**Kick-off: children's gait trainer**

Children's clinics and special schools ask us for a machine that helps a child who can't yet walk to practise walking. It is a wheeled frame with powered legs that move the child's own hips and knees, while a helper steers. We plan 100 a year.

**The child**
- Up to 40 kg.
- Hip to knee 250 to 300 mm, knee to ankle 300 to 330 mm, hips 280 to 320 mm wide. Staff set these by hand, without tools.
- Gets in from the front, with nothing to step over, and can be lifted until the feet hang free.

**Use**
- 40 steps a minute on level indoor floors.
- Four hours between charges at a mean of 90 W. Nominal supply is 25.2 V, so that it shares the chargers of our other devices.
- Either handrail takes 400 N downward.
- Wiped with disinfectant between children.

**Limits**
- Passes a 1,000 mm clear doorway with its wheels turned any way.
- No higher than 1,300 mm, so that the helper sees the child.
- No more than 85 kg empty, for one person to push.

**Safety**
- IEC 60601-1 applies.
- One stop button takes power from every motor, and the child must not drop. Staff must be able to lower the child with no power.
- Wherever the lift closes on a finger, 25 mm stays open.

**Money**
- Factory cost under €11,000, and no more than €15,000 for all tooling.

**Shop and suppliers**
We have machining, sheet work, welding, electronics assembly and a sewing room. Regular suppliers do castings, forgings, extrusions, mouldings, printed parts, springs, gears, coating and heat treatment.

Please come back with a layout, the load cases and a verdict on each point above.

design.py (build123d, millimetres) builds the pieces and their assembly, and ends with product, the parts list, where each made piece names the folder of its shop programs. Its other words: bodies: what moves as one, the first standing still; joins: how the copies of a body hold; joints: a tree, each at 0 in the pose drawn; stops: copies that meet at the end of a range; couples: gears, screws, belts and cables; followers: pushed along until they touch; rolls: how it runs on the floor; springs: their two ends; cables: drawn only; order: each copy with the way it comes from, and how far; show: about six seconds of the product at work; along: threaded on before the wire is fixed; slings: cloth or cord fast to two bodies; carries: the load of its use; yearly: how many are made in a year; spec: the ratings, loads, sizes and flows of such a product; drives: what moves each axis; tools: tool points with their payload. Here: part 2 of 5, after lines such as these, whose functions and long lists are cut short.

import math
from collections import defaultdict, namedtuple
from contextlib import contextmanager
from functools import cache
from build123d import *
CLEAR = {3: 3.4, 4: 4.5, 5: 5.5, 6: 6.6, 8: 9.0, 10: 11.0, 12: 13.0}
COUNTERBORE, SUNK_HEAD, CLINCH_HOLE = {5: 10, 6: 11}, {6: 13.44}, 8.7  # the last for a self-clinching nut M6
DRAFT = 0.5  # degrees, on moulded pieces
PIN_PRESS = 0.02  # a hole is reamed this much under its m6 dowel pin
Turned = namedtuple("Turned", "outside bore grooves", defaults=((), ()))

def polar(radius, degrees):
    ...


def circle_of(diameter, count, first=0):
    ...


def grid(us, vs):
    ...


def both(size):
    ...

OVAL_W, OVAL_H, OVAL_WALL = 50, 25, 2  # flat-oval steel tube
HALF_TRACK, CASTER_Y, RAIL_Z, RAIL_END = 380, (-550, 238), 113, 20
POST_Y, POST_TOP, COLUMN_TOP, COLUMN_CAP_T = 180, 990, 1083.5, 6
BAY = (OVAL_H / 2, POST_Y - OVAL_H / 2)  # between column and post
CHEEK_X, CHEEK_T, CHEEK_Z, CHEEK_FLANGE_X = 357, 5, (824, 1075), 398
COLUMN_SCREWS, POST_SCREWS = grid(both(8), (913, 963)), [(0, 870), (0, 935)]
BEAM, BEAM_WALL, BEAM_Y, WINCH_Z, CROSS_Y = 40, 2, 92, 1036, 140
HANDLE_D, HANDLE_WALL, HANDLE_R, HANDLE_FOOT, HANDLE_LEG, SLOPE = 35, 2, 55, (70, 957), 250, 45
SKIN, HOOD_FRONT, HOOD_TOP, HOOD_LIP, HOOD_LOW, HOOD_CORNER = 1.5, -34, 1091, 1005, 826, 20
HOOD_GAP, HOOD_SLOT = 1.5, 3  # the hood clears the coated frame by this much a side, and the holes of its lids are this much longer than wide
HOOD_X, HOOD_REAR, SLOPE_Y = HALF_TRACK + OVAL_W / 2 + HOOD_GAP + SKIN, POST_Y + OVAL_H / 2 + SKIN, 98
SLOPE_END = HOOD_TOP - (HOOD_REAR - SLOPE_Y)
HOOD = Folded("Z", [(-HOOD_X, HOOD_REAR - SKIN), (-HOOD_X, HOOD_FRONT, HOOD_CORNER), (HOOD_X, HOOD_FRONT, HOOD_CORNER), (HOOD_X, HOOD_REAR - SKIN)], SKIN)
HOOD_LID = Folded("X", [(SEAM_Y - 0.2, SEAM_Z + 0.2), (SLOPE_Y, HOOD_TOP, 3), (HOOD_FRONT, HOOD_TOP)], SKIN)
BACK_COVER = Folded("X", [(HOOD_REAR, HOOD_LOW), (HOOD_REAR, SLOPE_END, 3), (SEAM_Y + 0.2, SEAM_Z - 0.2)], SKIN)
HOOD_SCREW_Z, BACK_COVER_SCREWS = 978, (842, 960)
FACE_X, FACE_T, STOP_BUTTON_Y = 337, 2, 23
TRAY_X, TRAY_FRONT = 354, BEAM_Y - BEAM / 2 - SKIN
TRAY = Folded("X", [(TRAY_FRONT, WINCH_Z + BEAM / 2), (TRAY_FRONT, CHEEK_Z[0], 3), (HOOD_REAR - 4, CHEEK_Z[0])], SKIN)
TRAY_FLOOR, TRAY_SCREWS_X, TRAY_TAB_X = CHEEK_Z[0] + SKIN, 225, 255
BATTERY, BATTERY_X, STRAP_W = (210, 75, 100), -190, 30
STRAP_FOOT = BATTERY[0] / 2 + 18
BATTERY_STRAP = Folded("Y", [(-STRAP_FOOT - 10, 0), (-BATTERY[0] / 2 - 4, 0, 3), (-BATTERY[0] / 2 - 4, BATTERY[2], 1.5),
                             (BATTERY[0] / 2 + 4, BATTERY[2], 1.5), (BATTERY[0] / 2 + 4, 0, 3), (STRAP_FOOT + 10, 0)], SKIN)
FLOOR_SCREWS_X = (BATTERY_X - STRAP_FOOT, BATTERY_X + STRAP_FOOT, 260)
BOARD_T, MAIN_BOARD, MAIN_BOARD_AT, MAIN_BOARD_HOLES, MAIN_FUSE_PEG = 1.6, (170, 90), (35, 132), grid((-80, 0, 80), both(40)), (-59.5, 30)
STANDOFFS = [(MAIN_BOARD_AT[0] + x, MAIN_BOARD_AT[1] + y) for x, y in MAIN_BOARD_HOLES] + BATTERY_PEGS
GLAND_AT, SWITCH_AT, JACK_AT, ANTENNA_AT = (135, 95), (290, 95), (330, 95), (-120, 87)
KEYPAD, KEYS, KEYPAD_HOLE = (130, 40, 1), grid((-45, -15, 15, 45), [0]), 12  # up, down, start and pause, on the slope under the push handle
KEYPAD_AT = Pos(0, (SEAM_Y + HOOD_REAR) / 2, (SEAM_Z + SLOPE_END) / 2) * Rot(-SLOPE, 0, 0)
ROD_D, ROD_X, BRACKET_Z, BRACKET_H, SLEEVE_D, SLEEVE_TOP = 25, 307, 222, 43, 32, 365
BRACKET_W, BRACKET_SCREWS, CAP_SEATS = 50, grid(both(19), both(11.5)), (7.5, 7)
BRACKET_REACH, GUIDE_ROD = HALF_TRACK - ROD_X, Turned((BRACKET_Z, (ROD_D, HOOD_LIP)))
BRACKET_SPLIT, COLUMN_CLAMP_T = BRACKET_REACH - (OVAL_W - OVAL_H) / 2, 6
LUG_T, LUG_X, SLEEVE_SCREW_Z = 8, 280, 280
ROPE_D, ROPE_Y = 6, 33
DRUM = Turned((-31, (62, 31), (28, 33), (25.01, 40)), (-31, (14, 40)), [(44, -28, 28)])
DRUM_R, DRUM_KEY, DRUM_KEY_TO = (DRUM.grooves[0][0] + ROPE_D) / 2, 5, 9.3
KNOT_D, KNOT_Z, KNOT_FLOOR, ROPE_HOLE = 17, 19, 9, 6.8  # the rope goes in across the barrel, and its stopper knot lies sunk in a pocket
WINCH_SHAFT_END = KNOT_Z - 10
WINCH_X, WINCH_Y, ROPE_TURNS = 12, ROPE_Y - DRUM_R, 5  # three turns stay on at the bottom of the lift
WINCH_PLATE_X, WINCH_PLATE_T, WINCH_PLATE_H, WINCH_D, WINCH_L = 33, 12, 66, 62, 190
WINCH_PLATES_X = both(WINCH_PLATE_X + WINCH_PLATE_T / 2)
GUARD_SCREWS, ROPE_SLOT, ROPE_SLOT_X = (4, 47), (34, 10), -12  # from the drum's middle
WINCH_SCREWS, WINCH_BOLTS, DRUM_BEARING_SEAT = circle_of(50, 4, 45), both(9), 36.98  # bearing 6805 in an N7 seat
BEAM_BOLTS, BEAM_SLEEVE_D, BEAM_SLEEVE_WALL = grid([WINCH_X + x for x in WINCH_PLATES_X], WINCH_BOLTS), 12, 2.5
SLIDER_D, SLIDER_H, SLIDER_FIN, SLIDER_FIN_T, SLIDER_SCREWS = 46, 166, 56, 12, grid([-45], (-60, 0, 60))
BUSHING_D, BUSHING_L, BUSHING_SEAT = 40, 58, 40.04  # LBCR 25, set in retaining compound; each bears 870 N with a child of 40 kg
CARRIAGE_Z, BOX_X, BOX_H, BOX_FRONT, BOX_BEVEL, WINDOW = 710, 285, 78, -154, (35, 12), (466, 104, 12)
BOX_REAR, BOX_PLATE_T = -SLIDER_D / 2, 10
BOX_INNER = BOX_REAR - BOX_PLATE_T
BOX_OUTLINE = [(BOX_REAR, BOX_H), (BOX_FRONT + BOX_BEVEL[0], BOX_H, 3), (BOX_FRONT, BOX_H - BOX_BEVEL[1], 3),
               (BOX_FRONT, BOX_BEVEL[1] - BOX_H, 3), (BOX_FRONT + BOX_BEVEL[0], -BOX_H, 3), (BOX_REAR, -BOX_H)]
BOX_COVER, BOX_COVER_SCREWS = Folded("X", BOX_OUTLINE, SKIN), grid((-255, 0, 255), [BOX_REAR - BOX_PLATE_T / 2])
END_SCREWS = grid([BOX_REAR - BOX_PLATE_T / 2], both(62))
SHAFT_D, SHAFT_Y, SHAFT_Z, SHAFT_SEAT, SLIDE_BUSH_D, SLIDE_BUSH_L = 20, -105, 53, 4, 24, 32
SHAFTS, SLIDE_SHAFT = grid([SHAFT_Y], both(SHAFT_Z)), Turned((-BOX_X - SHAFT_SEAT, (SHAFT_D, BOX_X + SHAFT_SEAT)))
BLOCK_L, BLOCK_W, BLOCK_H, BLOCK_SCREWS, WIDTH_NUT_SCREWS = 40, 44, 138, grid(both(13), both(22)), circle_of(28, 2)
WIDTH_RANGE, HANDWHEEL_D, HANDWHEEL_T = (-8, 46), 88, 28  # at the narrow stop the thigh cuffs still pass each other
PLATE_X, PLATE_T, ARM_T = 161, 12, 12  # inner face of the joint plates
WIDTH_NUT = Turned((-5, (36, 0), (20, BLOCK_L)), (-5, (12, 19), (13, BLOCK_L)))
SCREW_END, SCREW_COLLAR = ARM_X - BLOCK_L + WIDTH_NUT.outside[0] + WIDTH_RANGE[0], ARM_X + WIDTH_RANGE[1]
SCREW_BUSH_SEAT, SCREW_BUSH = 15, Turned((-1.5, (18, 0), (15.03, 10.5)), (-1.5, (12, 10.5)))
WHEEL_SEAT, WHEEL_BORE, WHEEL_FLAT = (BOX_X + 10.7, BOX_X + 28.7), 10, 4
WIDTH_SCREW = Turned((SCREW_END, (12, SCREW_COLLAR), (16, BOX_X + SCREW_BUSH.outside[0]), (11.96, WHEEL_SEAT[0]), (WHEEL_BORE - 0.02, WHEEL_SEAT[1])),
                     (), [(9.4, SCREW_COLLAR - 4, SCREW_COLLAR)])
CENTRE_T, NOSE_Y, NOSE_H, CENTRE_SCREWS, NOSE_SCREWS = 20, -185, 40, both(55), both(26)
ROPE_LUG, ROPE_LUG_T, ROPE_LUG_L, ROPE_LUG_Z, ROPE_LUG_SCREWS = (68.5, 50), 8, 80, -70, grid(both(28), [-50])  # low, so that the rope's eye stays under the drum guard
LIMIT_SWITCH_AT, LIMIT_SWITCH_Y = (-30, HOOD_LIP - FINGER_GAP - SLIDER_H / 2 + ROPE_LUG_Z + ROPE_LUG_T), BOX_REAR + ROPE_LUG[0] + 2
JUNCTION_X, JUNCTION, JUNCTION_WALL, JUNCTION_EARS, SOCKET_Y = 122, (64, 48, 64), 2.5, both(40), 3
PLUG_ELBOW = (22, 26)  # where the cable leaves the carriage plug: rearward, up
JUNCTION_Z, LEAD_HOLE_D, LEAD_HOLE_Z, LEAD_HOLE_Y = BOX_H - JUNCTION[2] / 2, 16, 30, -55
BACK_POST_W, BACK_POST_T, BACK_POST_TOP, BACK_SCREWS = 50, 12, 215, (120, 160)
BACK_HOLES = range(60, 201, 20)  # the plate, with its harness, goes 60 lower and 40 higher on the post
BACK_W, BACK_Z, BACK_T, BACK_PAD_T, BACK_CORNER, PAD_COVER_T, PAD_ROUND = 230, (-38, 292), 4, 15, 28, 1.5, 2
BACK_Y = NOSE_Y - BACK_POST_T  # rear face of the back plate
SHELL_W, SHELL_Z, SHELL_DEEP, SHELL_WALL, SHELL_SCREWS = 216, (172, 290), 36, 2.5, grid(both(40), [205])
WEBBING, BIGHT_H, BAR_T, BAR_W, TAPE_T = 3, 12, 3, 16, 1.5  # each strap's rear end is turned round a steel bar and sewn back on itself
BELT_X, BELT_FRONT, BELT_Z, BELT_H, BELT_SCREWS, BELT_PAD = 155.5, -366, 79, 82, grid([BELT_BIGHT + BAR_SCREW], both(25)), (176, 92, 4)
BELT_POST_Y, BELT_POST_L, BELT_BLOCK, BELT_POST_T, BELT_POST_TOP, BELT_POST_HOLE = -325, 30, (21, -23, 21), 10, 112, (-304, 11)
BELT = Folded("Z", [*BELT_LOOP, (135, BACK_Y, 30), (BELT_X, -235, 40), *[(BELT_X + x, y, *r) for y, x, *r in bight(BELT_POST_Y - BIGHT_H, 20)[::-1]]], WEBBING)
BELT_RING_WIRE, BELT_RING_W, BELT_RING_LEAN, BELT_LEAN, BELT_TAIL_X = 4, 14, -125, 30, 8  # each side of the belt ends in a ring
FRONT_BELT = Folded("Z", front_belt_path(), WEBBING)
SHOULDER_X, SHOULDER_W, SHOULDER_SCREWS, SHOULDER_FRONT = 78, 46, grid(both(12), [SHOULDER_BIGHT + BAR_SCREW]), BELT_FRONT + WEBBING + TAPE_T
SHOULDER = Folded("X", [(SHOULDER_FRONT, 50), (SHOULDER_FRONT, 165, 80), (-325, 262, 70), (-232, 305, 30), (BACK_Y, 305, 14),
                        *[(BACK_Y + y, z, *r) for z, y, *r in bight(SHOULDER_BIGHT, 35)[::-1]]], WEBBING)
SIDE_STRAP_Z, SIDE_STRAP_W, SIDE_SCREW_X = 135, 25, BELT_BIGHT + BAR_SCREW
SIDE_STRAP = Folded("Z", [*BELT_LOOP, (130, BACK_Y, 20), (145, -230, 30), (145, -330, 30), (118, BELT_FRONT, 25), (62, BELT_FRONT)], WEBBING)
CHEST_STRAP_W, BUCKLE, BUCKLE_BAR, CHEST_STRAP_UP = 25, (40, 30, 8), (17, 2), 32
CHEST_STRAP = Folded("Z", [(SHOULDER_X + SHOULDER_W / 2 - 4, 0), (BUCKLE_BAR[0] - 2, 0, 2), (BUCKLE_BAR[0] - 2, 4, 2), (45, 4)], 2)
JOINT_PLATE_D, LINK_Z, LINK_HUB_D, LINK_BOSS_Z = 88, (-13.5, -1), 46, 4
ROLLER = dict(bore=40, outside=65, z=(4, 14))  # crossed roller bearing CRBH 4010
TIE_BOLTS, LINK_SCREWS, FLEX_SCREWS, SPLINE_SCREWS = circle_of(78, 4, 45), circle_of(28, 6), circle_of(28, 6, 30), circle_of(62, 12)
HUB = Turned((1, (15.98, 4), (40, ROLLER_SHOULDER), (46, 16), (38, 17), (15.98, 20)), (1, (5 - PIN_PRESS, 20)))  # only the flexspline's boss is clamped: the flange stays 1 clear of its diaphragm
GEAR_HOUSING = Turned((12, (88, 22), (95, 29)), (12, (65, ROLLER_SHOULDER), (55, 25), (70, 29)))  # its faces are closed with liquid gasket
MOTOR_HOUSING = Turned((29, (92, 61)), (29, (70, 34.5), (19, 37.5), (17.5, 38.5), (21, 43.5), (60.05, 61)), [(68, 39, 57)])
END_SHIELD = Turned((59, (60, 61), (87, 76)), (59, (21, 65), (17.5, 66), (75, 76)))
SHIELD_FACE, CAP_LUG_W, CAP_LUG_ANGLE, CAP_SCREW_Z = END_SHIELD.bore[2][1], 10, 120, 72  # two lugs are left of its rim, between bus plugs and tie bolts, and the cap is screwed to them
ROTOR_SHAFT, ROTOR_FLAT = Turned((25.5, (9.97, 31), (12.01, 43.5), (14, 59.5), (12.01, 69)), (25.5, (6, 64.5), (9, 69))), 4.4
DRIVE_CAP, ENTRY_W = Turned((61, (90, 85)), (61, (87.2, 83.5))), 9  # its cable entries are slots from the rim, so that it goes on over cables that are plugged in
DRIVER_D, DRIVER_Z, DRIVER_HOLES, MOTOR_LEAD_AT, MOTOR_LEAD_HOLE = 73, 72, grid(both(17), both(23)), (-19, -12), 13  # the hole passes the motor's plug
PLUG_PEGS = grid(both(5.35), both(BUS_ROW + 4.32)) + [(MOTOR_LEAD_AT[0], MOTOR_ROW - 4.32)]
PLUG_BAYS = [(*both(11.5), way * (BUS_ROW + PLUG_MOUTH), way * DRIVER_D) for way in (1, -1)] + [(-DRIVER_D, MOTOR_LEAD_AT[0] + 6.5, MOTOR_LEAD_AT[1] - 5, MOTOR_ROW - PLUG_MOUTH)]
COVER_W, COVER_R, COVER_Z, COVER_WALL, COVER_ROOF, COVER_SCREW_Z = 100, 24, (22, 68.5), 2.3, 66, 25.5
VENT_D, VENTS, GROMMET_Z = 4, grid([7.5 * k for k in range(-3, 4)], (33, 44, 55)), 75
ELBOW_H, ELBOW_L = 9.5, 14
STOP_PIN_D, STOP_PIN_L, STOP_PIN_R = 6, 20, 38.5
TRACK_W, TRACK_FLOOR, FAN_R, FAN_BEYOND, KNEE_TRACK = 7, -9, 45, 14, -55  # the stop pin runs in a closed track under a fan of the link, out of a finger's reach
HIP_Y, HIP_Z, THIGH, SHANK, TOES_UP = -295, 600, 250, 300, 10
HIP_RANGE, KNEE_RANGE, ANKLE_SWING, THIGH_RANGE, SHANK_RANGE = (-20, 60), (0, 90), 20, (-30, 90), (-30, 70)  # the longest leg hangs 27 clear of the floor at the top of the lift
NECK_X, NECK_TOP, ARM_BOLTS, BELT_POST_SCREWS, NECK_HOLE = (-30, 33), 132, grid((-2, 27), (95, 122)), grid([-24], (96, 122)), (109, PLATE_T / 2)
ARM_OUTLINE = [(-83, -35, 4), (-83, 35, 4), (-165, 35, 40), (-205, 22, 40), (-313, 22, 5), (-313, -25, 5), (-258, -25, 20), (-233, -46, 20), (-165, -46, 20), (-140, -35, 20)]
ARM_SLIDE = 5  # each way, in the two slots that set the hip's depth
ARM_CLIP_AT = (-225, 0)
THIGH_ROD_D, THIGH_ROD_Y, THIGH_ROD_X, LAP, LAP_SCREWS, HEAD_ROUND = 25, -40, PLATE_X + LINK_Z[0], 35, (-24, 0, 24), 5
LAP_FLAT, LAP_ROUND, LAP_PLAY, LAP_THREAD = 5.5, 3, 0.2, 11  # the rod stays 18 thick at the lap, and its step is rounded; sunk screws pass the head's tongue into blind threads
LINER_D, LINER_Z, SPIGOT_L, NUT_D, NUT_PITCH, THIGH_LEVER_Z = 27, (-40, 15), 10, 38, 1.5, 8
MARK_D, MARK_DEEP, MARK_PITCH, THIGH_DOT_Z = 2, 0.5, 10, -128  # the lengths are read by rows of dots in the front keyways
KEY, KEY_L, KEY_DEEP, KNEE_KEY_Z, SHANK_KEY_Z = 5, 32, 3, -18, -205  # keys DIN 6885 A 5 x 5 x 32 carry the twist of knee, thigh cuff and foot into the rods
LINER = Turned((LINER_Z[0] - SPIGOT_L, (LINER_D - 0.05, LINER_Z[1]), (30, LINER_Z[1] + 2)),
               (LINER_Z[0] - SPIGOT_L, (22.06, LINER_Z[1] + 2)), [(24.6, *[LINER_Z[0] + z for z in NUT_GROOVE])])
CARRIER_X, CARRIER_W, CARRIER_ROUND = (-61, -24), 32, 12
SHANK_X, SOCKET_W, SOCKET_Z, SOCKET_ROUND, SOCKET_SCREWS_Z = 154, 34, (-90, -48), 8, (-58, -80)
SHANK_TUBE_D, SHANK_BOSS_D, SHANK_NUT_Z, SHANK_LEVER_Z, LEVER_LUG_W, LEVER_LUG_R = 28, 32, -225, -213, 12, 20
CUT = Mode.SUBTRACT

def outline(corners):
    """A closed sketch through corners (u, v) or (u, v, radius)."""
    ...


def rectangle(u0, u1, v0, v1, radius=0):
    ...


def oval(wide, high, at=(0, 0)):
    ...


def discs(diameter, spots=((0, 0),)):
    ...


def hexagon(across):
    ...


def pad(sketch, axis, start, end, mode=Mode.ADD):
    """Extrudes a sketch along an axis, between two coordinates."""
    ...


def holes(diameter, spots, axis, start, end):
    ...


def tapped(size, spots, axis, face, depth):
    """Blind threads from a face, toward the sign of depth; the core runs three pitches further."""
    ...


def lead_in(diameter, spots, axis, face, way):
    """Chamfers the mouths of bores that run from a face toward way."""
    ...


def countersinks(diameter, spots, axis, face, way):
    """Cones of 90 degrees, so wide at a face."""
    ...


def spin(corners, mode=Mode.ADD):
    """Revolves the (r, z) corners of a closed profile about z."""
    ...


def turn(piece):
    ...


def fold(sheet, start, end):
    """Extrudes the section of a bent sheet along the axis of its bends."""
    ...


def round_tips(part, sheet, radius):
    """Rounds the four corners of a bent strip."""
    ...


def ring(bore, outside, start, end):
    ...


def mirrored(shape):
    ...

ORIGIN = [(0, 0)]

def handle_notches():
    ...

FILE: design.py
def hood_slots(diameter, spots, axis, start, end):
    for spot in spots:
        pad(oval(diameter + HOOD_SLOT, diameter, spot), axis, start, end, CUT)


def make_hood():
    under = SKIN * math.tan(math.radians(SLOPE / 2))
    with BuildPart() as part:
        fold(HOOD, HOOD_LOW, HOOD_TOP - SKIN)
        pad(outline([(HOOD_FRONT, HOOD_LOW), (BAY[0], HOOD_LOW), (BAY[0], HOOD_LIP, 2), (HOOD_FRONT, HOOD_LIP)]), "X", -HOOD_X, HOOD_X, CUT)
        pad(outline([(SLOPE_Y - under - 0.4, HOOD_TOP - SKIN), (HOOD_REAR - SKIN, SLOPE_END - under - 0.4), (HOOD_REAR, HOOD_TOP)]), "X", -HOOD_X, HOOD_X, CUT)
        holes(CLEAR[4], [(POST_Y, HOOD_SCREW_Z)], "X", -HOOD_X, HOOD_X)
    return part.part


def make_hood_lid():
    with BuildPart() as part:
        fold(HOOD_LID, -HOOD_X, HOOD_X)
        fillet(part.edges().filter_by(Axis.Z).group_by(Axis.Y)[0], HOOD_CORNER)
        handle_notches()
        hood_slots(CLEAR[5], grid(both(HALF_TRACK), [0]), "Z", HOOD_LIP, HOOD_TOP)
        holes(16.2, [(0, STOP_BUTTON_Y)], "Z", HOOD_LIP, HOOD_TOP)  # 16 mm panel hole, IEC 60947-5-1
    return part.part


def make_back_cover():
    with BuildPart() as part:
        fold(BACK_COVER, -HOOD_X, HOOD_X)
        handle_notches()
        hood_slots(CLEAR[4], grid(both(HALF_TRACK), BACK_COVER_SCREWS), "Y", POST_Y, HOOD_REAR)
        holes(12, grid(both(HALF_TRACK), [z for _, z in POST_SCREWS]), "Y", POST_Y, HOOD_REAR)
        for spot in grid(both(70), range(880, 940, 12)):  # vents
            pad(oval(100, 4, spot), "Y", POST_Y, HOOD_REAR, CUT)
        with Locations(KEYPAD_AT):
            Cylinder(KEYPAD_HOLE / 2, 10, mode=CUT)
    return part.part


def make_keypad():
    wide, high, thick = KEYPAD
    with BuildPart() as part:
        pad(rectangle(*both(wide / 2), *both(high / 2), 5), "Z", 0, thick)
        pad(discs(18, KEYS), "Z", thick, thick + 0.6)
    return part.part


def make_antenna():
    with BuildPart() as part:
        spin([(0, -9), (4, -9), (4, 0), (6, 0), (6, 4), (4.5, 5), (4, 28, 3), (0, 28)])
    return part.part


def make_header_face():
    with BuildPart() as part:
        pad(rectangle(-FACE_X, FACE_X, HOOD_LIP, HOOD_TOP - 1, 1), "Y", HOOD_FRONT - FACE_T, HOOD_FRONT)
    return part.part


def make_tray():
    with BuildPart() as part:
        fold(TRAY, -TRAY_X, TRAY_X)
        for side in (1, -1):
            pad(rectangle(side * TRAY_TAB_X, side * HOOD_X, HOOD_LIP - 1, HOOD_TOP, 3), "Y", TRAY_FRONT, BEAM_Y, CUT)
        holes(CLEAR[6], [(x, WINCH_Z + z) for x, z in BEAM_BOLTS], "Y", TRAY_FRONT, BEAM_Y)
        holes(CLEAR[4], grid(both(TRAY_SCREWS_X), [WINCH_Z]), "Y", TRAY_FRONT, BEAM_Y)
        holes(CLEAR[4], grid(FLOOR_SCREWS_X, [CROSS_Y]), "Z", CHEEK_Z[0], TRAY_FLOOR)
        holes(4.2, STANDOFFS, "Z", CHEEK_Z[0], TRAY_FLOOR)
        holes(16.2, [GLAND_AT], "Z", CHEEK_Z[0], TRAY_FLOOR)
        holes(8.2, [JACK_AT, ANTENNA_AT], "Z", CHEEK_Z[0], TRAY_FLOOR)
        holes(8.2, [LIMIT_SWITCH_AT], "Y", TRAY_FRONT, BEAM_Y)
        pad(rectangle(SWITCH_AT[0] - 9.6, SWITCH_AT[0] + 9.6, SWITCH_AT[1] - 6.45, SWITCH_AT[1] + 6.45), "Z", CHEEK_Z[0], TRAY_FLOOR, CUT)
    return part.part


def make_battery():
    with BuildPart() as part:
        pad(rectangle(-BATTERY[0] / 2, BATTERY[0] / 2, -BATTERY[1] / 2, BATTERY[1] / 2, 5), "Z", 0, BATTERY[2])
    return part.part


def make_battery_strap():
    with BuildPart() as part:
        fold(BATTERY_STRAP, -STRAP_W / 2, STRAP_W / 2)
        round_tips(part, BATTERY_STRAP, 3)
        holes(CLEAR[4], grid(both(STRAP_FOOT), [0]), "Z", 0, SKIN)
    return part.part


def make_main_board():
    with BuildPart() as part:
        pad(rectangle(-MAIN_BOARD[0] / 2, MAIN_BOARD[0] / 2, -MAIN_BOARD[1] / 2, MAIN_BOARD[1] / 2), "Z", 0, BOARD_T)
        holes(3.2, MAIN_BOARD_HOLES, "Z", 0, BOARD_T)
        holes(2.4, [MAIN_FUSE_PEG], "Z", 0, BOARD_T)
    return part.part


def make_stop_switch():
    with BuildPart() as part:
        spin([(0, -19.5), (8, -19.5), (8, 0), (14, 0), (15, 8), (0, 8)])
    return part.part


def make_stop_button():
    with BuildPart() as part:
        spin([(0, 8), (14, 8), (16, 17), (18, 18), (18, 23, 2), (0, 24)])
    return part.part


def make_panel_nut(size, thick=4):
    with BuildPart() as part:
        pad(hexagon(size + 3), "Z", 0, thick)
        holes(size, ORIGIN, "Z", 0, thick)
    return part.part


def make_gland():
    with BuildPart() as part:
        pad(hexagon(19), "Z", 0, 3.5)
        spin([(0, -8), (8, -8), (8, 0), (7.6, 0), (7.6, 5.5), (10.6, 5.5), (10.6, 25, 5), (0, 25)])
        holes(9, ORIGIN, "Z", -8, 25)
    return part.part


def make_main_switch():
    with BuildPart() as part:
        pad(rectangle(-9.5, 9.5, -6.35, 6.35), "Z", -11, 0)
        pad(rectangle(-3.9, 3.9, -2.4, 2.4), "Z", -17, -11)
        pad(rectangle(-10.5, 10.5, -7.5, 7.5), "Z", 0, 2)
        pad(outline([(-8.3, 2), (8.3, 2), (8.3, 5), (-8.3, 3)]), "Y", -5, 5)
    return part.part


def make_charge_socket():
    with BuildPart() as part:
        spin([(0, -13), (3.25, -13), (3.25, -8), (4, -8), (4, 0), (5, 0), (5, 2), (2.8, 2), (2.8, -7), (0, -7)])
    return part.part


# ================================================================ lift
def make_guide_rod():
    with BuildPart() as part:
        turn(GUIDE_ROD)
        tapped(10, ORIGIN, "Z", HOOD_LIP, -22)
    return part.part


def make_stop_sleeve():
    with BuildPart() as part:
        pad(discs(SLEEVE_D), "Z", BRACKET_Z + BRACKET_H, SLEEVE_TOP)
        holes(ROD_D + 1, ORIGIN, "Z", BRACKET_Z, SLEEVE_TOP)
        holes(3, [(0, SLEEVE_SCREW_Z)], "Y", 0, SLEEVE_D)
    return part.part


def make_rod_bracket():
    half, end = BRACKET_W / 2, BRACKET_SPLIT - 1
    side = [(0.5, half), (18, half, 4), (end / 2, half - 9, 10), (end - 17.5, half, 4), (end, half)]
    with BuildPart() as part:
        pad(outline(side + [(x, -y, *r) for x, y, *r in side[::-1]]), "Z", -BRACKET_H / 2, BRACKET_H / 2)
        holes(ROD_D, ORIGIN, "Z", -BRACKET_H, BRACKET_H)
        holes(OVAL_H, [(BRACKET_SPLIT, 0)], "Z", -BRACKET_H, BRACKET_H)
        tapped(5, BRACKET_SCREWS, "X", 0.5, 10)
        tapped(5, BRACKET_SCREWS, "X", end, -10)
    return part.part


def bracket_cap(start, length, radius, seat):
    half = BRACKET_W / 2
    pad(outline([(start, half), (start, -half), (length, -half, radius), (length, half, radius)]), "Z", -BRACKET_H / 2, BRACKET_H / 2)
    holes(CLEAR[5], BRACKET_SCREWS, "X", start, length)
    for y, z in BRACKET_SCREWS:
        pad(oval(3 * COUNTERBORE[5], COUNTERBORE[5], (y + math.copysign(COUNTERBORE[5], y), z)), "X", seat, length, CUT)


def make_rod_cap():
    with BuildPart() as part:
        bracket_cap(0.5, 19, 16, CAP_SEATS[0])
        holes(ROD_D, ORIGIN, "Z", -BRACKET_H, BRACKET_H)
    return part.part


def make_column_clamp():
    with BuildPart() as part:
        bracket_cap(0, OVAL_W - OVAL_H / 2 + COLUMN_CLAMP_T, 24, CAP_SEATS[1])
        pad(oval(OVAL_W, OVAL_H, ((OVAL_W - OVAL_H) / 2, 0)), "Z", -BRACKET_H, BRACKET_H, CUT)
        holes(5, ORIGIN, "X", 0, OVAL_W)
    return part.part


def make_slider():
    r, half = SLIDER_D / 2, SLIDER_H / 2
    with BuildPart() as part:
        pad(outline([(-SLIDER_FIN, -r), (r, -r, r), (r, r, r), (-r, r, r), (-r, SLIDER_FIN_T - r), (-SLIDER_FIN, SLIDER_FIN_T - r)]), "Z", -half, half)
        holes(BUSHING_D - 4, ORIGIN, "Z", -half, half)
        for way in (1, -1):
            holes(BUSHING_SEAT, ORIGIN, "Z", way * half, way * (half - BUSHING_L))
            lead_in(BUSHING_SEAT, ORIGIN, "Z", way * half, -way)
        holes(CLEAR[6], SLIDER_SCREWS, "Y", -r, 0)
    return part.part


def winch_plate():
    half, front, rear = WINCH_PLATE_H / 2, -WINCH_D / 2, TRAY_FRONT - WINCH_Y
    pad(outline([(rear, -half), (rear, half), (front, half, 20), (front, -half, 20)]), "Z", 0, WINCH_PLATE_T)
    tapped(4, grid(GUARD_SCREWS, [WINCH_PLATE_T / 2]), "Y", -half, 8)
    tapped(6, grid(WINCH_BOLTS, [WINCH_PLATE_T / 2]), "X", rear, -12)


def make_winch_motor_plate():
    with BuildPart() as part:
        winch_plate()
        holes(32, ORIGIN, "Z", 0, WINCH_PLATE_T)
        lead_in(32, ORIGIN, "Z", 0, 1)
        holes(CLEAR[5], WINCH_SCREWS, "Z", 0, WINCH_PLATE_T)
        holes(COUNTERBORE[5], WINCH_SCREWS, "Z", WINCH_PLATE_T - 5, WINCH_PLATE_T)
    return part.part


def make_winch_bearing_plate():
    with BuildPart() as part:
        winch_plate()
        holes(33, ORIGIN, "Z", 0, WINCH_PLATE_T)
        holes(DRUM_BEARING_SEAT, ORIGIN, "Z", 0, 7)
        lead_in(DRUM_BEARING_SEAT, ORIGIN, "Z", 0, 1)
    return part.part


def make_drum_guard():
    """Keeps fingers from the drum, and a slack rope on it."""
    half = WINCH_PLATE_X + WINCH_PLATE_T
    with BuildPart() as part:
        pad(rectangle(-half, half, -WINCH_D / 2, TRAY_FRONT - WINCH_Y - 1, 4), "Z", -SKIN, 0)
        pad(oval(*ROPE_SLOT, (ROPE_SLOT_X, DRUM_R)), "Z", -SKIN, 0, CUT)
        holes(CLEAR[4], grid(WINCH_PLATES_X, GUARD_SCREWS), "Z", -SKIN, 0)
    return part.part


def make_winch_drum():
    with BuildPart() as part:
        turn(DRUM)
        pad(rectangle(0, DRUM_KEY_TO, -DRUM_KEY / 2, DRUM_KEY / 2), "Z", DRUM.bore[0], DRUM.bore[1][1], CUT)  # DIN 6885
        holes(KNOT_D, [(0, KNOT_Z)], "Y", -DRUM_R, KNOT_FLOOR)
        holes(ROPE_HOLE, [(0, KNOT_Z)], "Y", KNOT_FLOOR, DRUM_R)
        countersinks(ROPE_HOLE + 5, [(0, KNOT_Z)], "Y", DRUM.grooves[0][0] / 2, -1)
    return part.part


def make_winch_gearmotor():
    face = -WINCH_PLATE_X - WINCH_PLATE_T
    with BuildPart() as part:
        turn(Turned((face - WINCH_L, (WINCH_D - 8, face - WINCH_L + 40), (WINCH_D - 2, face - 70), (WINCH_D, face), (31.97, face + 3))))
        holes(20.1, ORIGIN, "Z", face - 20, face + 3)
        holes(5, WINCH_SCREWS, "Z", face - 10, face)
    return part.part


def make_winch_shaft():
    with BuildPart() as part:
        turn(Turned((-WINCH_PLATE_X - WINCH_PLATE_T - 20, (20, DRUM.bore[0]), (13.98, WINCH_SHAFT_END))))
        pad(rectangle(0, DRUM_KEY_TO - 0.3, -DRUM_KEY / 2 + 0.02, DRUM_KEY / 2 - 0.02), "Z", DRUM.bore[0] + 3, WINCH_SHAFT_END - 2)
    return part.part


def make_limit_switch():
    return ring(0, 8, 0, 30)


# ================================================================ carriage
def make_carriage_plate():
    half = BOX_H - SKIN
    with BuildPart() as part:
        pad(rectangle(-BOX_X, BOX_X, -half, half), "Y", BOX_INNER, BOX_REAR)
        holes(6, [(side * (ROD_X + x), z) for side in (1, -1) for x, z in SLIDER_SCREWS] + ROPE_LUG_SCREWS, "Y", BOX_INNER, BOX_REAR)
        holes(CLEAR[6], grid([0], CENTRE_SCREWS), "Y", BOX_INNER, BOX_REAR)
        holes(4, [(JUNCTION_X + x, JUNCTION_Z) for x in JUNCTION_EARS], "Y", BOX_INNER, BOX_REAR)
        holes(LEAD_HOLE_D, [(JUNCTION_X, LEAD_HOLE_Z)], "Y", BOX_INNER, BOX_REAR)
        for way in (1, -1):
            tapped(5, END_SCREWS, "X", way * BOX_X, -way * 12)
            tapped(4, BOX_COVER_SCREWS, "Z", way * half, -way * 8)
    return part.part


def make_carriage_end():
    with BuildPart() as part:
        pad(outline(BOX_OUTLINE), "X", 0, BOX_PLATE_T)
        holes(CLEAR[5], END_SCREWS, "X", 0, BOX_PLATE_T)
        holes(CLEAR[6], SHAFTS, "X", 0, BOX_PLATE_T)
        holes(SHAFT_D, SHAFTS, "X", 0, SHAFT_SEAT)
        lead_in(SHAFT_D, SHAFTS, "X", 0, 1)
        holes(SCREW_BUSH_SEAT, [(SHAFT_Y, 0)], "X", 0, BOX_PLATE_T)
    return part.part


def make_carriage_cover():
    with BuildPart() as part:
        fold(BOX_COVER, -BOX_X + 0.3, BOX_X - 0.3)
        pad(rectangle(-WINDOW[0] / 2, WINDOW[0] / 2, -WINDOW[1] / 2, WINDOW[1] / 2, WINDOW[2]), "Y", BOX_FRONT, BOX_FRONT + SKIN, CUT)
        holes(CLEAR[4], BOX_COVER_SCREWS, "Z", -BOX_H, BOX_H)
    return part.part


def make_centre_block():
    half, shoulder = BLOCK_H / 2, SHAFT_Y - 20
    side = [(BOX_INNER, half), (shoulder, half, 8), (shoulder, NOSE_H, 8), (NOSE_Y, NOSE_H)]
    with BuildPart() as part:
        pad(outline(side + [(y, -z, *r) for y, z, *r in side[::-1]]), "X", -CENTRE_T / 2, CENTRE_T / 2)
        holes(SHAFT_D + 0.05, SHAFTS, "X", -CENTRE_T, CENTRE_T)
        pad(rectangle(LEAD_HOLE_Y - 45, LEAD_HOLE_Y + 8, -LEAD_HOLE_Z - 2, LEAD_HOLE_Z + 2, 10), "X", -CENTRE_T, CENTRE_T, CUT)
        tapped(6, grid([0], CENTRE_SCREWS), "Y", BOX_INNER, -13)
        tapped(6, grid([0], NOSE_SCREWS), "Y", NOSE_Y, 16)
    return part.part


def make_slide_shaft():
    half = BOX_X + SHAFT_SEAT
    with BuildPart() as part:
        turn(SLIDE_SHAFT)
        for way in (1, -1):
            tapped(6, ORIGIN, "Z", way * half, -way * 13)
    return part.part


def make_slide_block():
    with BuildPart() as part:
        pad(rectangle(-BLOCK_W / 2, BLOCK_W / 2, -BLOCK_H / 2, BLOCK_H / 2, 10), "Z", 0, BLOCK_L)
        holes(SLIDE_BUSH_D, grid([0], both(SHAFT_Z)), "Z", 0, BLOCK_L)
        lead_in(SLIDE_BUSH_D, grid([0], both(SHAFT_Z)), "Z", 0, 1)
        holes(WIDTH_NUT.outside[2][0] + 0.05, ORIGIN, "Z", 0, BLOCK_L)
        tapped(4, WIDTH_NUT_SCREWS, "Z", 0, 9)
        tapped(6, BLOCK_SCREWS, "Z", BLOCK_L, -15)
    return part.part


def make_width_nut():
    with BuildPart() as part:
        turn(WIDTH_NUT)
        holes(CLEAR[4], WIDTH_NUT_SCREWS, "Z", WIDTH_NUT.outside[0], 0)
    return part.part


def make_width_screw():
    with BuildPart() as part:
        turn(WIDTH_SCREW)
        pad(rectangle(WHEEL_FLAT, 8, -8, 8), "Z", *WHEEL_SEAT, CUT)
        tapped(6, ORIGIN, "Z", SCREW_END, 11)
        tapped(4, ORIGIN, "Z", WHEEL_SEAT[1], -9)
    return part.part


def make_screw_bush():
    with BuildPart() as part:
        turn(SCREW_BUSH)
    return part.part


def make_handwheel():
    r, hub = HANDWHEEL_D / 2, WHEEL_SEAT[1] - WHEEL_SEAT[0]
    with BuildPart() as part:
        spin([(0, 0), (12, 0), (12, 3), (r, 3, 5), (r, HANDWHEEL_T + 2, 5), (r - 11, HANDWHEEL_T + 2, 4), (r - 14, 11, 4), (12, 11), (12, hub), (0, hub)])
        pad(d_hole(WHEEL_BORE, WHEEL_FLAT + 0.02), "Z", 0, hub, CUT)
        lead_in(WHEEL_BORE, ORIGIN, "Z", 0, 1)
        holes(12, circle_of(HANDWHEEL_D - 30, 10), "Z", 16, HANDWHEEL_T + 2)
    return part.part


def d_hole(diameter, flat):
    with BuildSketch() as sketch:
        Circle(diameter / 2)
        add(rectangle(flat, diameter, -diameter, diameter), mode=CUT)
    return sketch.sketch


ARM_HIP_BOLTS = [(HIP_Y + y, HIP_Z - CARRIAGE_Z + z) for y, z in ARM_BOLTS]


def make_pelvis_arm(slotted=True):
    with BuildPart() as part:
        pad(outline(ARM_OUTLINE), "X", -ARM_T / 2, ARM_T / 2)
        holes(CLEAR[6], [(SHAFT_Y + y, z) for y, z in BLOCK_SCREWS], "X", -ARM_T, ARM_T)
        for (front, z), (rear, _) in zip(ARM_HIP_BOLTS[:2], ARM_HIP_BOLTS[2:]) if slotted else ():
            pad(oval(rear - front + CLEAR[6] + 2 * ARM_SLIDE, CLEAR[6], ((front + rear) / 2, z)), "X", -ARM_T, ARM_T, CUT)
        holes(18, [(SHAFT_Y, 0)], "X", -ARM_T, ARM_T)
        holes(4, [ARM_CLIP_AT], "X", -ARM_T, ARM_T)
    return part.part


def make_cable_clip():
    with BuildPart() as part:
        pad(outline([(-5, 0), (14, 0, 4), (14, 8, 4), (6, 8, 3), (6, 2), (-5, 2)]), "X", -5, 5)
        holes(5.6, [(10, 4)], "X", -5, 5)
        holes(CLEAR[4], ORIGIN, "Z", 0, 2)
    return part.part


def make_rope_lug():
    t, (reach, leg) = ROPE_LUG_T, ROPE_LUG
    with BuildPart() as part:
        pad(outline([(0, 0), (0, leg), (t, leg), (t, t), (reach, t), (reach, 0)]), "X", -ROPE_LUG_L / 2, ROPE_LUG_L / 2)
        holes(CLEAR[6], [(x, z - ROPE_LUG_Z) for x, z in ROPE_LUG_SCREWS], "Y", 0, t)
        holes(13, [(0, CENTRE_SCREWS[0] - ROPE_LUG_Z)], "Y", 0, t)
        holes(CLEAR[8], [(0, ROPE_Y - BOX_REAR)], "Z", 0, t)
    return part.part


def make_eye_bolt():
    with BuildPart() as part:
        spin([(0, -30), (4, -30), (4, 0), (10, 0), (8, 7), (0, 7)])
        with Locations(Pos(0, 0, 19) * Rot(90, 0, 0)):
            Torus(14, 4)
    return part.part


def make_junction_box():
    (wide, deep, high), wall = JUNCTION, JUNCTION_WALL
    with BuildPart() as part:
        pad(rectangle(-wide / 2, wide / 2, -high / 2, high / 2, 5), "Y", 0, deep)
        fillet(part.faces().sort_by(Axis.Y)[-1].edges(), 3)
        pad(oval(2 * JUNCTION_EARS[1] + 14, 14), "Y", 0, 4)
        pad(rectangle(wall - wide / 2, wide / 2 - wall, wall - high / 2, high / 2 - wall, wall), "Y", 0, deep - wall, CUT)
        holes(CLEAR[4], grid(JUNCTION_EARS, [0]), "Y", 0, 4)
        holes(16.3, [(0, SOCKET_Y - BOX_REAR)], "Z", 0, high)
        holes(5, [(deep / 2, -high / 4)], "X", -wide, 0)
    return part.part


def make_carriage_socket():
    with BuildPart() as part:
        spin([(0, -16), (8, -16), (8, 0), (10, 0), (10, 2), (8, 2), (8, 10), (0, 10)])
    return part.part


def make_carriage_plug():
    with BuildPart() as part:
        spin([(8, 2), (13, 2), (13, 15, 2), (10, 15), (10, PLUG_ELBOW[1] + 11, 6), (0, PLUG_ELBOW[1] + 11), (0, 10), (8, 10)])
        pad(discs(16, [(0, PLUG_ELBOW[1])]), "Y", 0, PLUG_ELBOW[0])
    return part.part


def make_terminal_block():
    with BuildPart() as part:
        pad(rectangle(-20, 20, -9, 9, 1), "Z", 0, 10)
    return part.part


# ================================================================ back support and harness
def back_outline(margin=0):
    return rectangle(-BACK_W / 2 - margin, BACK_W / 2 + margin, BACK_Z[0] - margin, BACK_Z[1] + margin, BACK_CORNER + margin)

STRAP_SCREWS = {"belt": [(x, BELT_Z + z) for x, z in BELT_SCREWS], "side": [(SIDE_SCREW_X, SIDE_STRAP_Z)], "shoulder": [(SHOULDER_X + x, z) for x, z in SHOULDER_SCREWS]}


def make_back_post():
    with BuildPart() as part:
        pad(rectangle(-BACK_POST_W / 2, BACK_POST_W / 2, -NOSE_H, BACK_POST_TOP, 8), "Y", BACK_Y, NOSE_Y)
        holes(CLEAR[6], grid([0], (*NOSE_SCREWS, *BACK_HOLES)), "Y", BACK_Y, NOSE_Y)
        countersinks(SUNK_HEAD[6] + 0.3, grid([0], NOSE_SCREWS), "Y", BACK_Y, 1)
    return part.part


def make_back_plate():
    with BuildPart() as part:
        pad(back_outline(), "Y", BACK_Y - BACK_T, BACK_Y)
        holes(CLINCH_HOLE, grid([0], BACK_SCREWS), "Y", BACK_Y - BACK_T, BACK_Y)
        holes(4, SHELL_SCREWS, "Y", BACK_Y - BACK_T, BACK_Y)
        holes(5, [(side * x, z) for side in (1, -1) for spots in STRAP_SCREWS.values() for x, z in spots], "Y", BACK_Y - BACK_T, BACK_Y)
    return part.part


def make_back_pad():
    with BuildPart() as part:
        pad(back_outline(), "Y", -BACK_PAD_T, 0)
        holes(13, grid([0], BACK_SCREWS), "Y", -BACK_PAD_T, 0)
    return part.part


def pad_form():
    """The cushion's shape, over which its cover is stretched."""
    with BuildPart() as part:
        pad(back_outline(), "Y", 0, BACK_PAD_T + BACK_T)
        fillet(part.faces().sort_by(Axis.Y)[0].edges(), PAD_ROUND)
    return part.part


def make_back_pad_cover():
    with BuildPart() as part:
        pad(back_outline(PAD_COVER_T), "Y", -PAD_COVER_T, BACK_PAD_T + BACK_T - 0.5)
        fillet(part.faces().sort_by(Axis.Y)[0].edges(), PAD_ROUND + PAD_COVER_T)
        add(pad_form(), mode=CUT)
    return part.part


def make_back_shell():
    half, wall, rear = SHELL_W / 2, SHELL_WALL, BACK_Y + SHELL_DEEP
    with BuildPart() as part:
        for inset, mode in ((0, Mode.ADD), (wall, CUT)):
            with BuildPart(mode=mode) as dome:
                pad(rectangle(inset - half, half - inset, SHELL_Z[0] + inset, SHELL_Z[1] - inset, BACK_CORNER - 4 - inset), "Y", BACK_Y, rear - inset)
                fillet(dome.faces().sort_by(Axis.Y)[-1].edges(), 16 - inset)
        pad(discs(14, SHELL_SCREWS), "Y", BACK_Y, rear - wall / 2)
        holes(9, SHELL_SCREWS, "Y", BACK_Y + 4, rear)
        holes(CLEAR[4], SHELL_SCREWS, "Y", BACK_Y, rear)
        pad(rectangle(-BACK_POST_W / 2 - 1, BACK_POST_W / 2 + 1, SHELL_Z[0] - 1, SHELL_Z[0] + 5), "Y", BACK_Y, NOSE_Y + 1, CUT)
        for x in both(SHOULDER_X):
            pad(rectangle(x - SHOULDER_W / 2 - 1, x + SHOULDER_W / 2 + 1, SHELL_Z[1] - 40, SHELL_Z[1] + 1), "Y", BACK_Y, BACK_Y + 2 * WEBBING + 1, CUT)
    return part.part


def bar_screw_holes(spots):
    """The screws' heads pass through the strap's outer layer and bear on the bar."""
    holes(CLEAR[5], spots, "Y", BACK_Y, BACK_Y + WEBBING)
    holes(10.5, spots, "Y", BACK_Y + BIGHT_H - WEBBING, BACK_Y + BIGHT_H)


def make_belt_bar():
    """One for the trunk belt and the side strap above it."""
    with BuildPart() as part:
        pad(rectangle(*both(BAR_W / 2), BELT_Z - BELT_H / 2 - 2, SIDE_STRAP_Z + SIDE_STRAP_W / 2 + 2, 2), "Y", 0, BAR_T)
        holes(CLEAR[5], [(0, z) for _, z in STRAP_SCREWS["belt"] + STRAP_SCREWS["side"]], "Y", 0, BAR_T)
    return part.part


def make_shoulder_bar():
    with BuildPart() as part:
        pad(rectangle(*both(SHOULDER_W / 2 + 1), *both(BAR_W / 2), 2), "Y", 0, BAR_T)
        holes(CLEAR[5], [(x, 0) for x, _ in SHOULDER_SCREWS], "Y", 0, BAR_T)
    return part.part


def make_hook_tape(wide, high):
    with BuildPart() as part:
        pad(rectangle(*both(wide / 2), *both(high / 2), 4), "Y", -TAPE_T, 0)
    return part.part


def make_trunk_belt():
    with BuildPart() as part:
        fold(BELT, -BELT_H / 2, BELT_H / 2)
        bar_screw_holes(BELT_SCREWS)
    return part.part


def make_front_belt():
    return strip(FRONT_BELT, *both(BELT_H / 2))


def make_belt_ring():
    return strap_ring(BELT_RING_WIRE, BELT_RING_W, BELT_H)


def make_belt_flap():
    with BuildPart() as part:
        pad(rectangle(-BELT_PAD[0] / 2, BELT_PAD[0] / 2, -BELT_PAD[1] / 2, BELT_PAD[1] / 2, 12), "Y", -BELT_PAD[2], 0)
    return part.part


def make_shoulder_strap():
    with BuildPart() as part:
        fold(SHOULDER, -SHOULDER_W / 2, SHOULDER_W / 2)
        bar_screw_holes(SHOULDER_SCREWS)
    return part.part


def make_side_strap():
    with BuildPart() as part:
        fold(SIDE_STRAP, -SIDE_STRAP_W / 2, SIDE_STRAP_W / 2)
        bar_screw_holes([(SIDE_SCREW_X, 0)])
    return part.part


def make_chest_strap():
    with BuildPart() as part:
        fold(CHEST_STRAP, -CHEST_STRAP_W / 2, CHEST_STRAP_W / 2)
    return part.part


def make_buckle():
    half = CHEST_STRAP_W / 2 + 0.5
    with BuildPart() as part:
        pad(rectangle(-BUCKLE[0] / 2, BUCKLE[0] / 2, -BUCKLE[1] / 2, BUCKLE[1] / 2, 2), "Y", -2, BUCKLE[2] - 2)
        holes(14, grid([0], both(BUCKLE[1] / 2 + 3)), "Y", -BUCKLE[2], BUCKLE[2])
        for way in (1, -1):
            pad(rectangle(way * (BUCKLE_BAR[0] - 4.5), way * BUCKLE[0], -half, half), "Y", -BUCKLE[2], BUCKLE[2], CUT)
        pad(discs(4, grid(both(BUCKLE_BAR[0]), [BUCKLE_BAR[1]])), "Z", -half, half)
    return part.part


def make_belt_post():
    wide, low, high = BELT_BLOCK
    side = [(wide / 2, low, 2), (wide / 2, high, 1), (BELT_POST_T / 2, high, 4), (BELT_POST_T / 2, BELT_POST_TOP, 4)]
    with BuildPart() as part:
        pad(outline(side + [(-x, z, r) for x, z, r in side[::-1]]), "Y", BELT_POST_Y, BELT_POST_Y + BELT_POST_L)
        holes(4, [(HIP_Y + y, HIP_Z - CARRIAGE_Z + z) for y, z in BELT_POST_SCREWS], "X", -wide, wide)
        holes(7, [BELT_POST_HOLE], "X", -wide, wide)
    return part.part


# ================================================================ drives (on the left leg x is rearward and y up)
HIP_STOPS = [polar(STOP_PIN_R, -sum(HIP_RANGE) / 2)]
KNEE_STOPS = [polar(STOP_PIN_R, KNEE_TRACK + sum(KNEE_RANGE) / 2)]


def fan(first, last):
    """A sector of a link's hub, between two angles."""
    with BuildSketch() as sketch:
        with BuildLine():
            Polyline(polar(FAN_R, first), (0, 0), polar(FAN_R, last))
            CenterArc((0, 0), FAN_R, first, last - first)
        make_face()
        fillet([v for v in sketch.vertices() if v.center().length > 1], 4)
    return sketch.sketch


def stop_track(middle, span):
    """The pin meets one end of it at each end of the joint's range."""
    half = (span[1] - span[0]) / 2 - math.degrees((TRACK_W - STOP_PIN_D) / 2 / STOP_PIN_R)
    with BuildSketch() as sketch:
        SlotArc(Edge.make_circle(STOP_PIN_R, start_angle=middle - half, end_angle=middle + half), TRACK_W)
    pad(sketch.sketch, "Z", TRACK_FLOOR, LINK_Z[1], CUT)


def joint_seat(pins):
    holes(GEAR_HOUSING.bore[2][0], ORIGIN, "Z", 0, PLATE_T)
    holes(ROLLER["outside"], ORIGIN, "Z", ROLLER["z"][0], PLATE_T)
    lead_in(ROLLER["outside"], ORIGIN, "Z", PLATE_T, -1)
    tapped(5, TIE_BOLTS, "Z", PLATE_T, -PLATE_T - 0.5)
    holes(STOP_PIN_D - PIN_PRESS, pins, "Z", 0, PLATE_T)


def fillet_near(part, spots, radius):
    fillet([e for e in part.edges().filter_by(Axis.Z) if any(math.dist(spot, (e.center().X, e.center().Y)) < 0.1 for spot in spots)], radius)


@cache
def make_left_hip_plate():
    r = JOINT_PLATE_D / 2
    with BuildPart() as part:
        pad(discs(JOINT_PLATE_D), "Z", 0, PLATE_T)
        pad(outline([(NECK_X[0], 0), (NECK_X[1], 0), (NECK_X[1], NECK_TOP, 3), (NECK_X[0], NECK_TOP, 3)]), "Z", 0, PLATE_T)
        fillet_near(part, [(x, math.sqrt(r * r - x * x)) for x in NECK_X], 12)
        joint_seat(HIP_STOPS)
        holes(6, ARM_BOLTS, "Z", 0, PLATE_T)
        holes(CLEAR[4], BELT_POST_SCREWS, "Z", 0, PLATE_T)
        holes(7, [NECK_HOLE], "X", NECK_X[0], NECK_X[0] + 8)
    return part.part


def make_right_hip_plate():
    return mirrored(make_left_hip_plate())


@cache
def make_left_knee_carrier():
    r, inner, outer = JOINT_PLATE_D / 2, LINK_Z[0] - CARRIER_W / 2, LINK_Z[0] + CARRIER_W / 2
    sleeve = [(CARRIER_X[0], outer), (CARRIER_X[0], inner, CARRIER_ROUND), (CARRIER_X[1], inner, CARRIER_ROUND), (CARRIER_X[1], outer)]
    with BuildPart() as part:
        pad(rectangle(-r, 0, LINER_Z[0], 0), "Z", 0, PLATE_T)
        pad(discs(JOINT_PLATE_D), "Z", 0, PLATE_T)
        pad(outline(sleeve), "Y", *LINER_Z)
        fillet_near(part, [(-math.sqrt(r * r - LINER_Z[0] ** 2), LINER_Z[0])], 10)
        joint_seat(KNEE_STOPS)
        holes(LINER_D, [(THIGH_ROD_Y, LINK_Z[0])], "Y", *LINER_Z)
        holes(LINER.outside[-1][0] + 1, [(THIGH_ROD_Y, LINK_Z[0])], "Y", LINER_Z[1], r)
        holes(6, [(THIGH_LEVER_Z, LINK_Z[0])], "X", CARRIER_X[0], THIGH_ROD_Y)
    return part.part


def make_right_knee_carrier():
    return mirrored(make_left_knee_carrier())


def link_hub():
    pad(discs(LINK_HUB_D), "Z", LINK_Z[0], LINK_BOSS_Z)
    holes(16, ORIGIN, "Z", HUB.outside[0] - 0.5, LINK_BOSS_Z)
    lead_in(16, ORIGIN, "Z", LINK_BOSS_Z, -1)
    holes(CLEAR[5], LINK_SCREWS, "Z", LINK_Z[0], LINK_BOSS_Z)
    holes(COUNTERBORE[5], LINK_SCREWS, "Z", LINK_Z[0], LINK_Z[0] + 5.5)


def make_thigh_head(sunk=True):
    r, front, rear, lap = LINK_HUB_D / 2, THIGH_ROD_Y - THIGH_ROD_D / 2, THIGH_ROD_Y + THIGH_ROD_D / 2, LINK_Z[0] + LAP_FLAT
    side = [(0, r), (rear, r, 3.5), (rear, LAP), (front, LAP)]
    rebate = [(LAP + 1, LINK_Z[0]), (LAP + 1, LINK_Z[1]), (LAP, LINK_Z[1]), (LAP, lap, LAP_ROUND)]
    with BuildPart() as part:
        pad(outline(side + [(x, -y, *c) for x, y, *c in side[::-1]]), "Z", *LINK_Z)
        fillet(part.edges().filter_by(Axis.Y).group_by(Axis.X)[0].sort_by(Axis.Z)[-1], HEAD_ROUND)
        pad(outline(rebate + [(-y, *rest) for y, *rest in rebate[::-1]]), "X", front, rear + 0.5, CUT)
        spread = (HIP_RANGE[1] - HIP_RANGE[0]) / 2 + FAN_BEYOND
        pad(fan(-spread, spread), "Z", *LINK_Z)
        link_hub()
        fillet_near(part, [polar(r, angle) for angle in both(spread)], 8)
        stop_track(0, HIP_RANGE)
        holes(CLEAR[6], grid([THIGH_ROD_Y], LAP_SCREWS), "Z", *LINK_Z)
        if sunk:
            countersinks(SUNK_HEAD[6] + 0.3, grid([THIGH_ROD_Y], LAP_SCREWS), "Z", LINK_Z[1], -1)
    return part.part


SOCKET_MID = SHANK_X - PLATE_X


@cache
def make_left_shank_head():
    half, r, top = SOCKET_W / 2, LINK_HUB_D / 2, KNEE_TRACK + (KNEE_RANGE[1] - KNEE_RANGE[0]) / 2 + FAN_BEYOND
    with BuildPart() as part:
        pad(rectangle(-half, half, SOCKET_Z[1], 0), "Z", *LINK_Z)
        pad(discs(LINK_HUB_D), "Z", *LINK_Z)
        pad(fan(-95, top), "Z", *LINK_Z)
        fillet_near(part, [(-half, -math.sqrt(r * r - half * half)), polar(r, top)], 8)
        fillet_near(part, [(half, -math.sqrt(FAN_R ** 2 - half * half))], 7)
        pad(rectangle(-half, half, SOCKET_MID - half, SOCKET_MID + half, SOCKET_ROUND), "Y", *SOCKET_Z)
        link_hub()
        stop_track(KNEE_TRACK, KNEE_RANGE)
        holes(SHANK_TUBE_D + 0.05, [(0, SOCKET_MID)], "Y", SOCKET_Z[0], SOCKET_Z[1] - 2)
        lead_in(SHANK_TUBE_D + 0.05, [(0, SOCKET_MID)], "Y", SOCKET_Z[0], 1)
        holes(CLEAR[4], grid(SOCKET_SCREWS_Z, [SOCKET_MID]), "X", -half, half)
        holes(CLEAR[4], [(0, SOCKET_SCREWS_Z[0])], "Z", SOCKET_MID, SOCKET_MID + half)
    return part.part


def make_right_shank_head():
    return mirrored(make_left_shank_head())


def make_output_hub():
    with BuildPart() as part:
        turn(HUB)
        holes(5, LINK_SCREWS, "Z", HUB.outside[0], HUB.outside[-1][1])
        holes(5, FLEX_SCREWS, "Z", HUB.outside[0], HUB.outside[-1][1])
    return part.part


def make_gear_housing():
    r = GEAR_HOUSING.outside[-1][0] / 2
    with BuildPart() as part:
        turn(GEAR_HOUSING)
        holes(CLEAR[5], TIE_BOLTS, "Z", 0, COVER_Z[1])
        holes(3, SPLINE_SCREWS, "Z", 0, COVER_Z[1])
        for way in (1, -1):
            tapped(3, [(0, COVER_SCREW_Z)], "Y", way * r, -way * 7)
    return part.part


def make_motor_housing():
    with BuildPart() as part:
        turn(MOTOR_HOUSING)
        holes(CLEAR[5], TIE_BOLTS, "Z", 0, COVER_Z[1])
    return part.part


def cap_screws(radius):
    """Places on the cap's two screws, with z outward."""
    return [facing((*polar(radius, angle), CAP_SCREW_Z), (*polar(1, angle), 0)) for angle in (CAP_LUG_ANGLE, CAP_LUG_ANGLE + 180)]


def make_end_shield():
    rim, top = END_SHIELD.outside[-1]
    with BuildPart() as part:
        turn(END_SHIELD)
        for way in (1, -1):
            pad(Rot(0, 0, CAP_LUG_ANGLE) * rectangle(-rim, rim, way * CAP_LUG_W / 2, way * rim), "Z", SHIELD_FACE, top, CUT)
        with Locations(*cap_screws(rim / 2)):
            Cylinder(1.5, 16, mode=CUT)
        holes(CLEAR[5], TIE_BOLTS, "Z", 0, SHIELD_FACE)
        holes(3, DRIVER_HOLES, "Z", 0, SHIELD_FACE)
        holes(MOTOR_LEAD_HOLE, [MOTOR_LEAD_AT], "Z", 0, SHIELD_FACE)
    return part.part


def make_rotor_shaft():
    with BuildPart() as part:
        turn(ROTOR_SHAFT)
        pad(rectangle(ROTOR_FLAT, 8, -8, 8), "Z", ROTOR_SHAFT.outside[0], ROTOR_SHAFT.outside[1][1], CUT)
    return part.part


def make_drive_cap():
    with BuildPart() as part:
        turn(DRIVE_CAP)
        pad(rectangle(*both(ENTRY_W / 2), 0, GROMMET_Z + ENTRY_W / 2, ENTRY_W / 2), "Y", -COVER_W, COVER_W, CUT)
        with Locations(*cap_screws(DRIVE_CAP.outside[-1][0] / 2)):
            Cylinder(CLEAR[3] / 2, 8, mode=CUT)
    return part.part


def drive_cover_hollow():
    inner = COVER_W / 2 - COVER_WALL
    with BuildPart() as part:
        extrude(Plane.XY.offset(COVER_Z[0]) * rectangle(-inner, inner, -inner, inner, COVER_R - COVER_WALL), amount=COVER_ROOF - COVER_Z[0], taper=DRAFT)
        fillet(part.faces().sort_by(Axis.Z)[-1].edges(), 1)
        pad(discs(DRIVE_CAP.outside[-1][0] + 1.5), "Z", *COVER_Z)
    return part.part


def make_drive_cover(drilled=True):
    half = COVER_W / 2
    with BuildPart() as part:
        extrude(Plane.XY.offset(COVER_Z[0]) * rectangle(-half, half, -half, half, COVER_R), amount=COVER_Z[1] - COVER_Z[0], taper=DRAFT)
        fillet(part.faces().sort_by(Axis.Z)[-1].edges(), 2)
        add(drive_cover_hollow(), mode=CUT)
        holes(VENT_D, VENTS, "X", -half, half)
        if drilled:
            holes(CLEAR[3], [(0, COVER_SCREW_Z)], "Y", -half, half)
    return part.part


def make_driver_board():
    with BuildPart() as part:
        pad(discs(DRIVER_D), "Z", 0, BOARD_T)
        for bay in PLUG_BAYS:  # each plug lies in a bay, where a finger reaches it
            pad(rectangle(*bay, 1.5), "Z", 0, BOARD_T, CUT)
        holes(3.2, DRIVER_HOLES, "Z", 0, BOARD_T)
        holes(3, PLUG_PEGS, "Z", 0, BOARD_T)
    return part.part


def make_flexspline():
    with BuildPart() as part:
        spin([(8.5, 17), (25.5, 17, 1), (25.5, 31), (25, 31), (25, 17.5), (19, 17.5), (19, 20), (8, 20), (8, 17.5)])
        holes(CLEAR[5], FLEX_SCREWS, "Z", 17, 20)
    return part.part


def make_circular_spline():
    with BuildPart() as part:
        turn(Turned((25, (69.98, 31)), (25, (51.4, 31))))
        holes(CLEAR[3], SPLINE_SCREWS, "Z", 25, 31)
    return part.part


def make_wave_generator():
    with BuildPart() as part:
        turn(Turned((25.5, (49.8, 31))))
        pad(d_hole(10, ROTOR_FLAT + 0.02), "Z", 25.5, 31, CUT)
        lead_in(10, ORIGIN, "Z", 31, -1)
        holes(6, circle_of(26, 4), "Z", 25.5, 31)
    return part.part


def make_stator():
    with BuildPart() as part:
        turn(Turned((43.5, (60, 58.5)), (43.5, (35, 58.5))))
    return part.part


def make_board_spacer():
    with BuildPart() as part:
        pad(hexagon(5.5), "Z", 0, 6)
        pad(discs(3), "Z", -5, 0)
        holes(3, ORIGIN, "Z", 1, 6)
    return part.part


def make_lead_grommet(hole, length):
    with BuildPart() as part:
        spin([(hole / 2 - 1, -length), (hole / 2, -length), (hole / 2, 0), (hole / 2 + 1.5, 0), (hole / 2 + 1.5, 1), (hole / 2 - 1, 1)])
    return part.part


GROMMET_BARB = [(6.5, -4), (6.5, -2), (4.5, -2), (4.5, 0), (6.5, 0)]


def make_grommet():
    with BuildPart() as part:
        spin([(2.5, -4), *GROMMET_BARB, (6.5, 3, 1), (4.5, 4), (4, 9), (2.5, 9)])
    return part.part


def make_blanking_grommet():
    with BuildPart() as part:
        spin([(0, -4), *GROMMET_BARB, (6.5, 1.5, 1), (0, 1.5)])
    return part.part


def make_cable_elbow():
    """Moulded on the knee cable's ends; it lays the cable flat on the drive's cover."""
    with BuildPart() as part:
        spin([(0, -4), *GROMMET_BARB, (6.5, 3, 1), (5, 3), (5, ELBOW_H + 5, 3), (0, ELBOW_H + 5)])
        pad(rectangle(0, GROMMET_Z - COVER_Z[1], *both(ENTRY_W / 2)), "Z", -2, 0)  # the flats of its neck fill the cap's slot, and keep it from turning
        pad(discs(7.5, [(0, ELBOW_H)]), "X", 0, ELBOW_L)
    return part.part


# ================================================================ legs
def keyway(span, wide, floor, way):
    pad(oval(wide, span[1] - span[0], (0, sum(span) / 2)), "Y", way * floor, way * 20, CUT)


def marks(levels, face, way):
    holes(MARK_D, grid([0], levels), "Y", way * (face - MARK_DEEP), way * 20)


def make_key(length):
    with BuildPart() as part:
        pad(oval(KEY, length), "Y", 0, KEY)
    return part.part
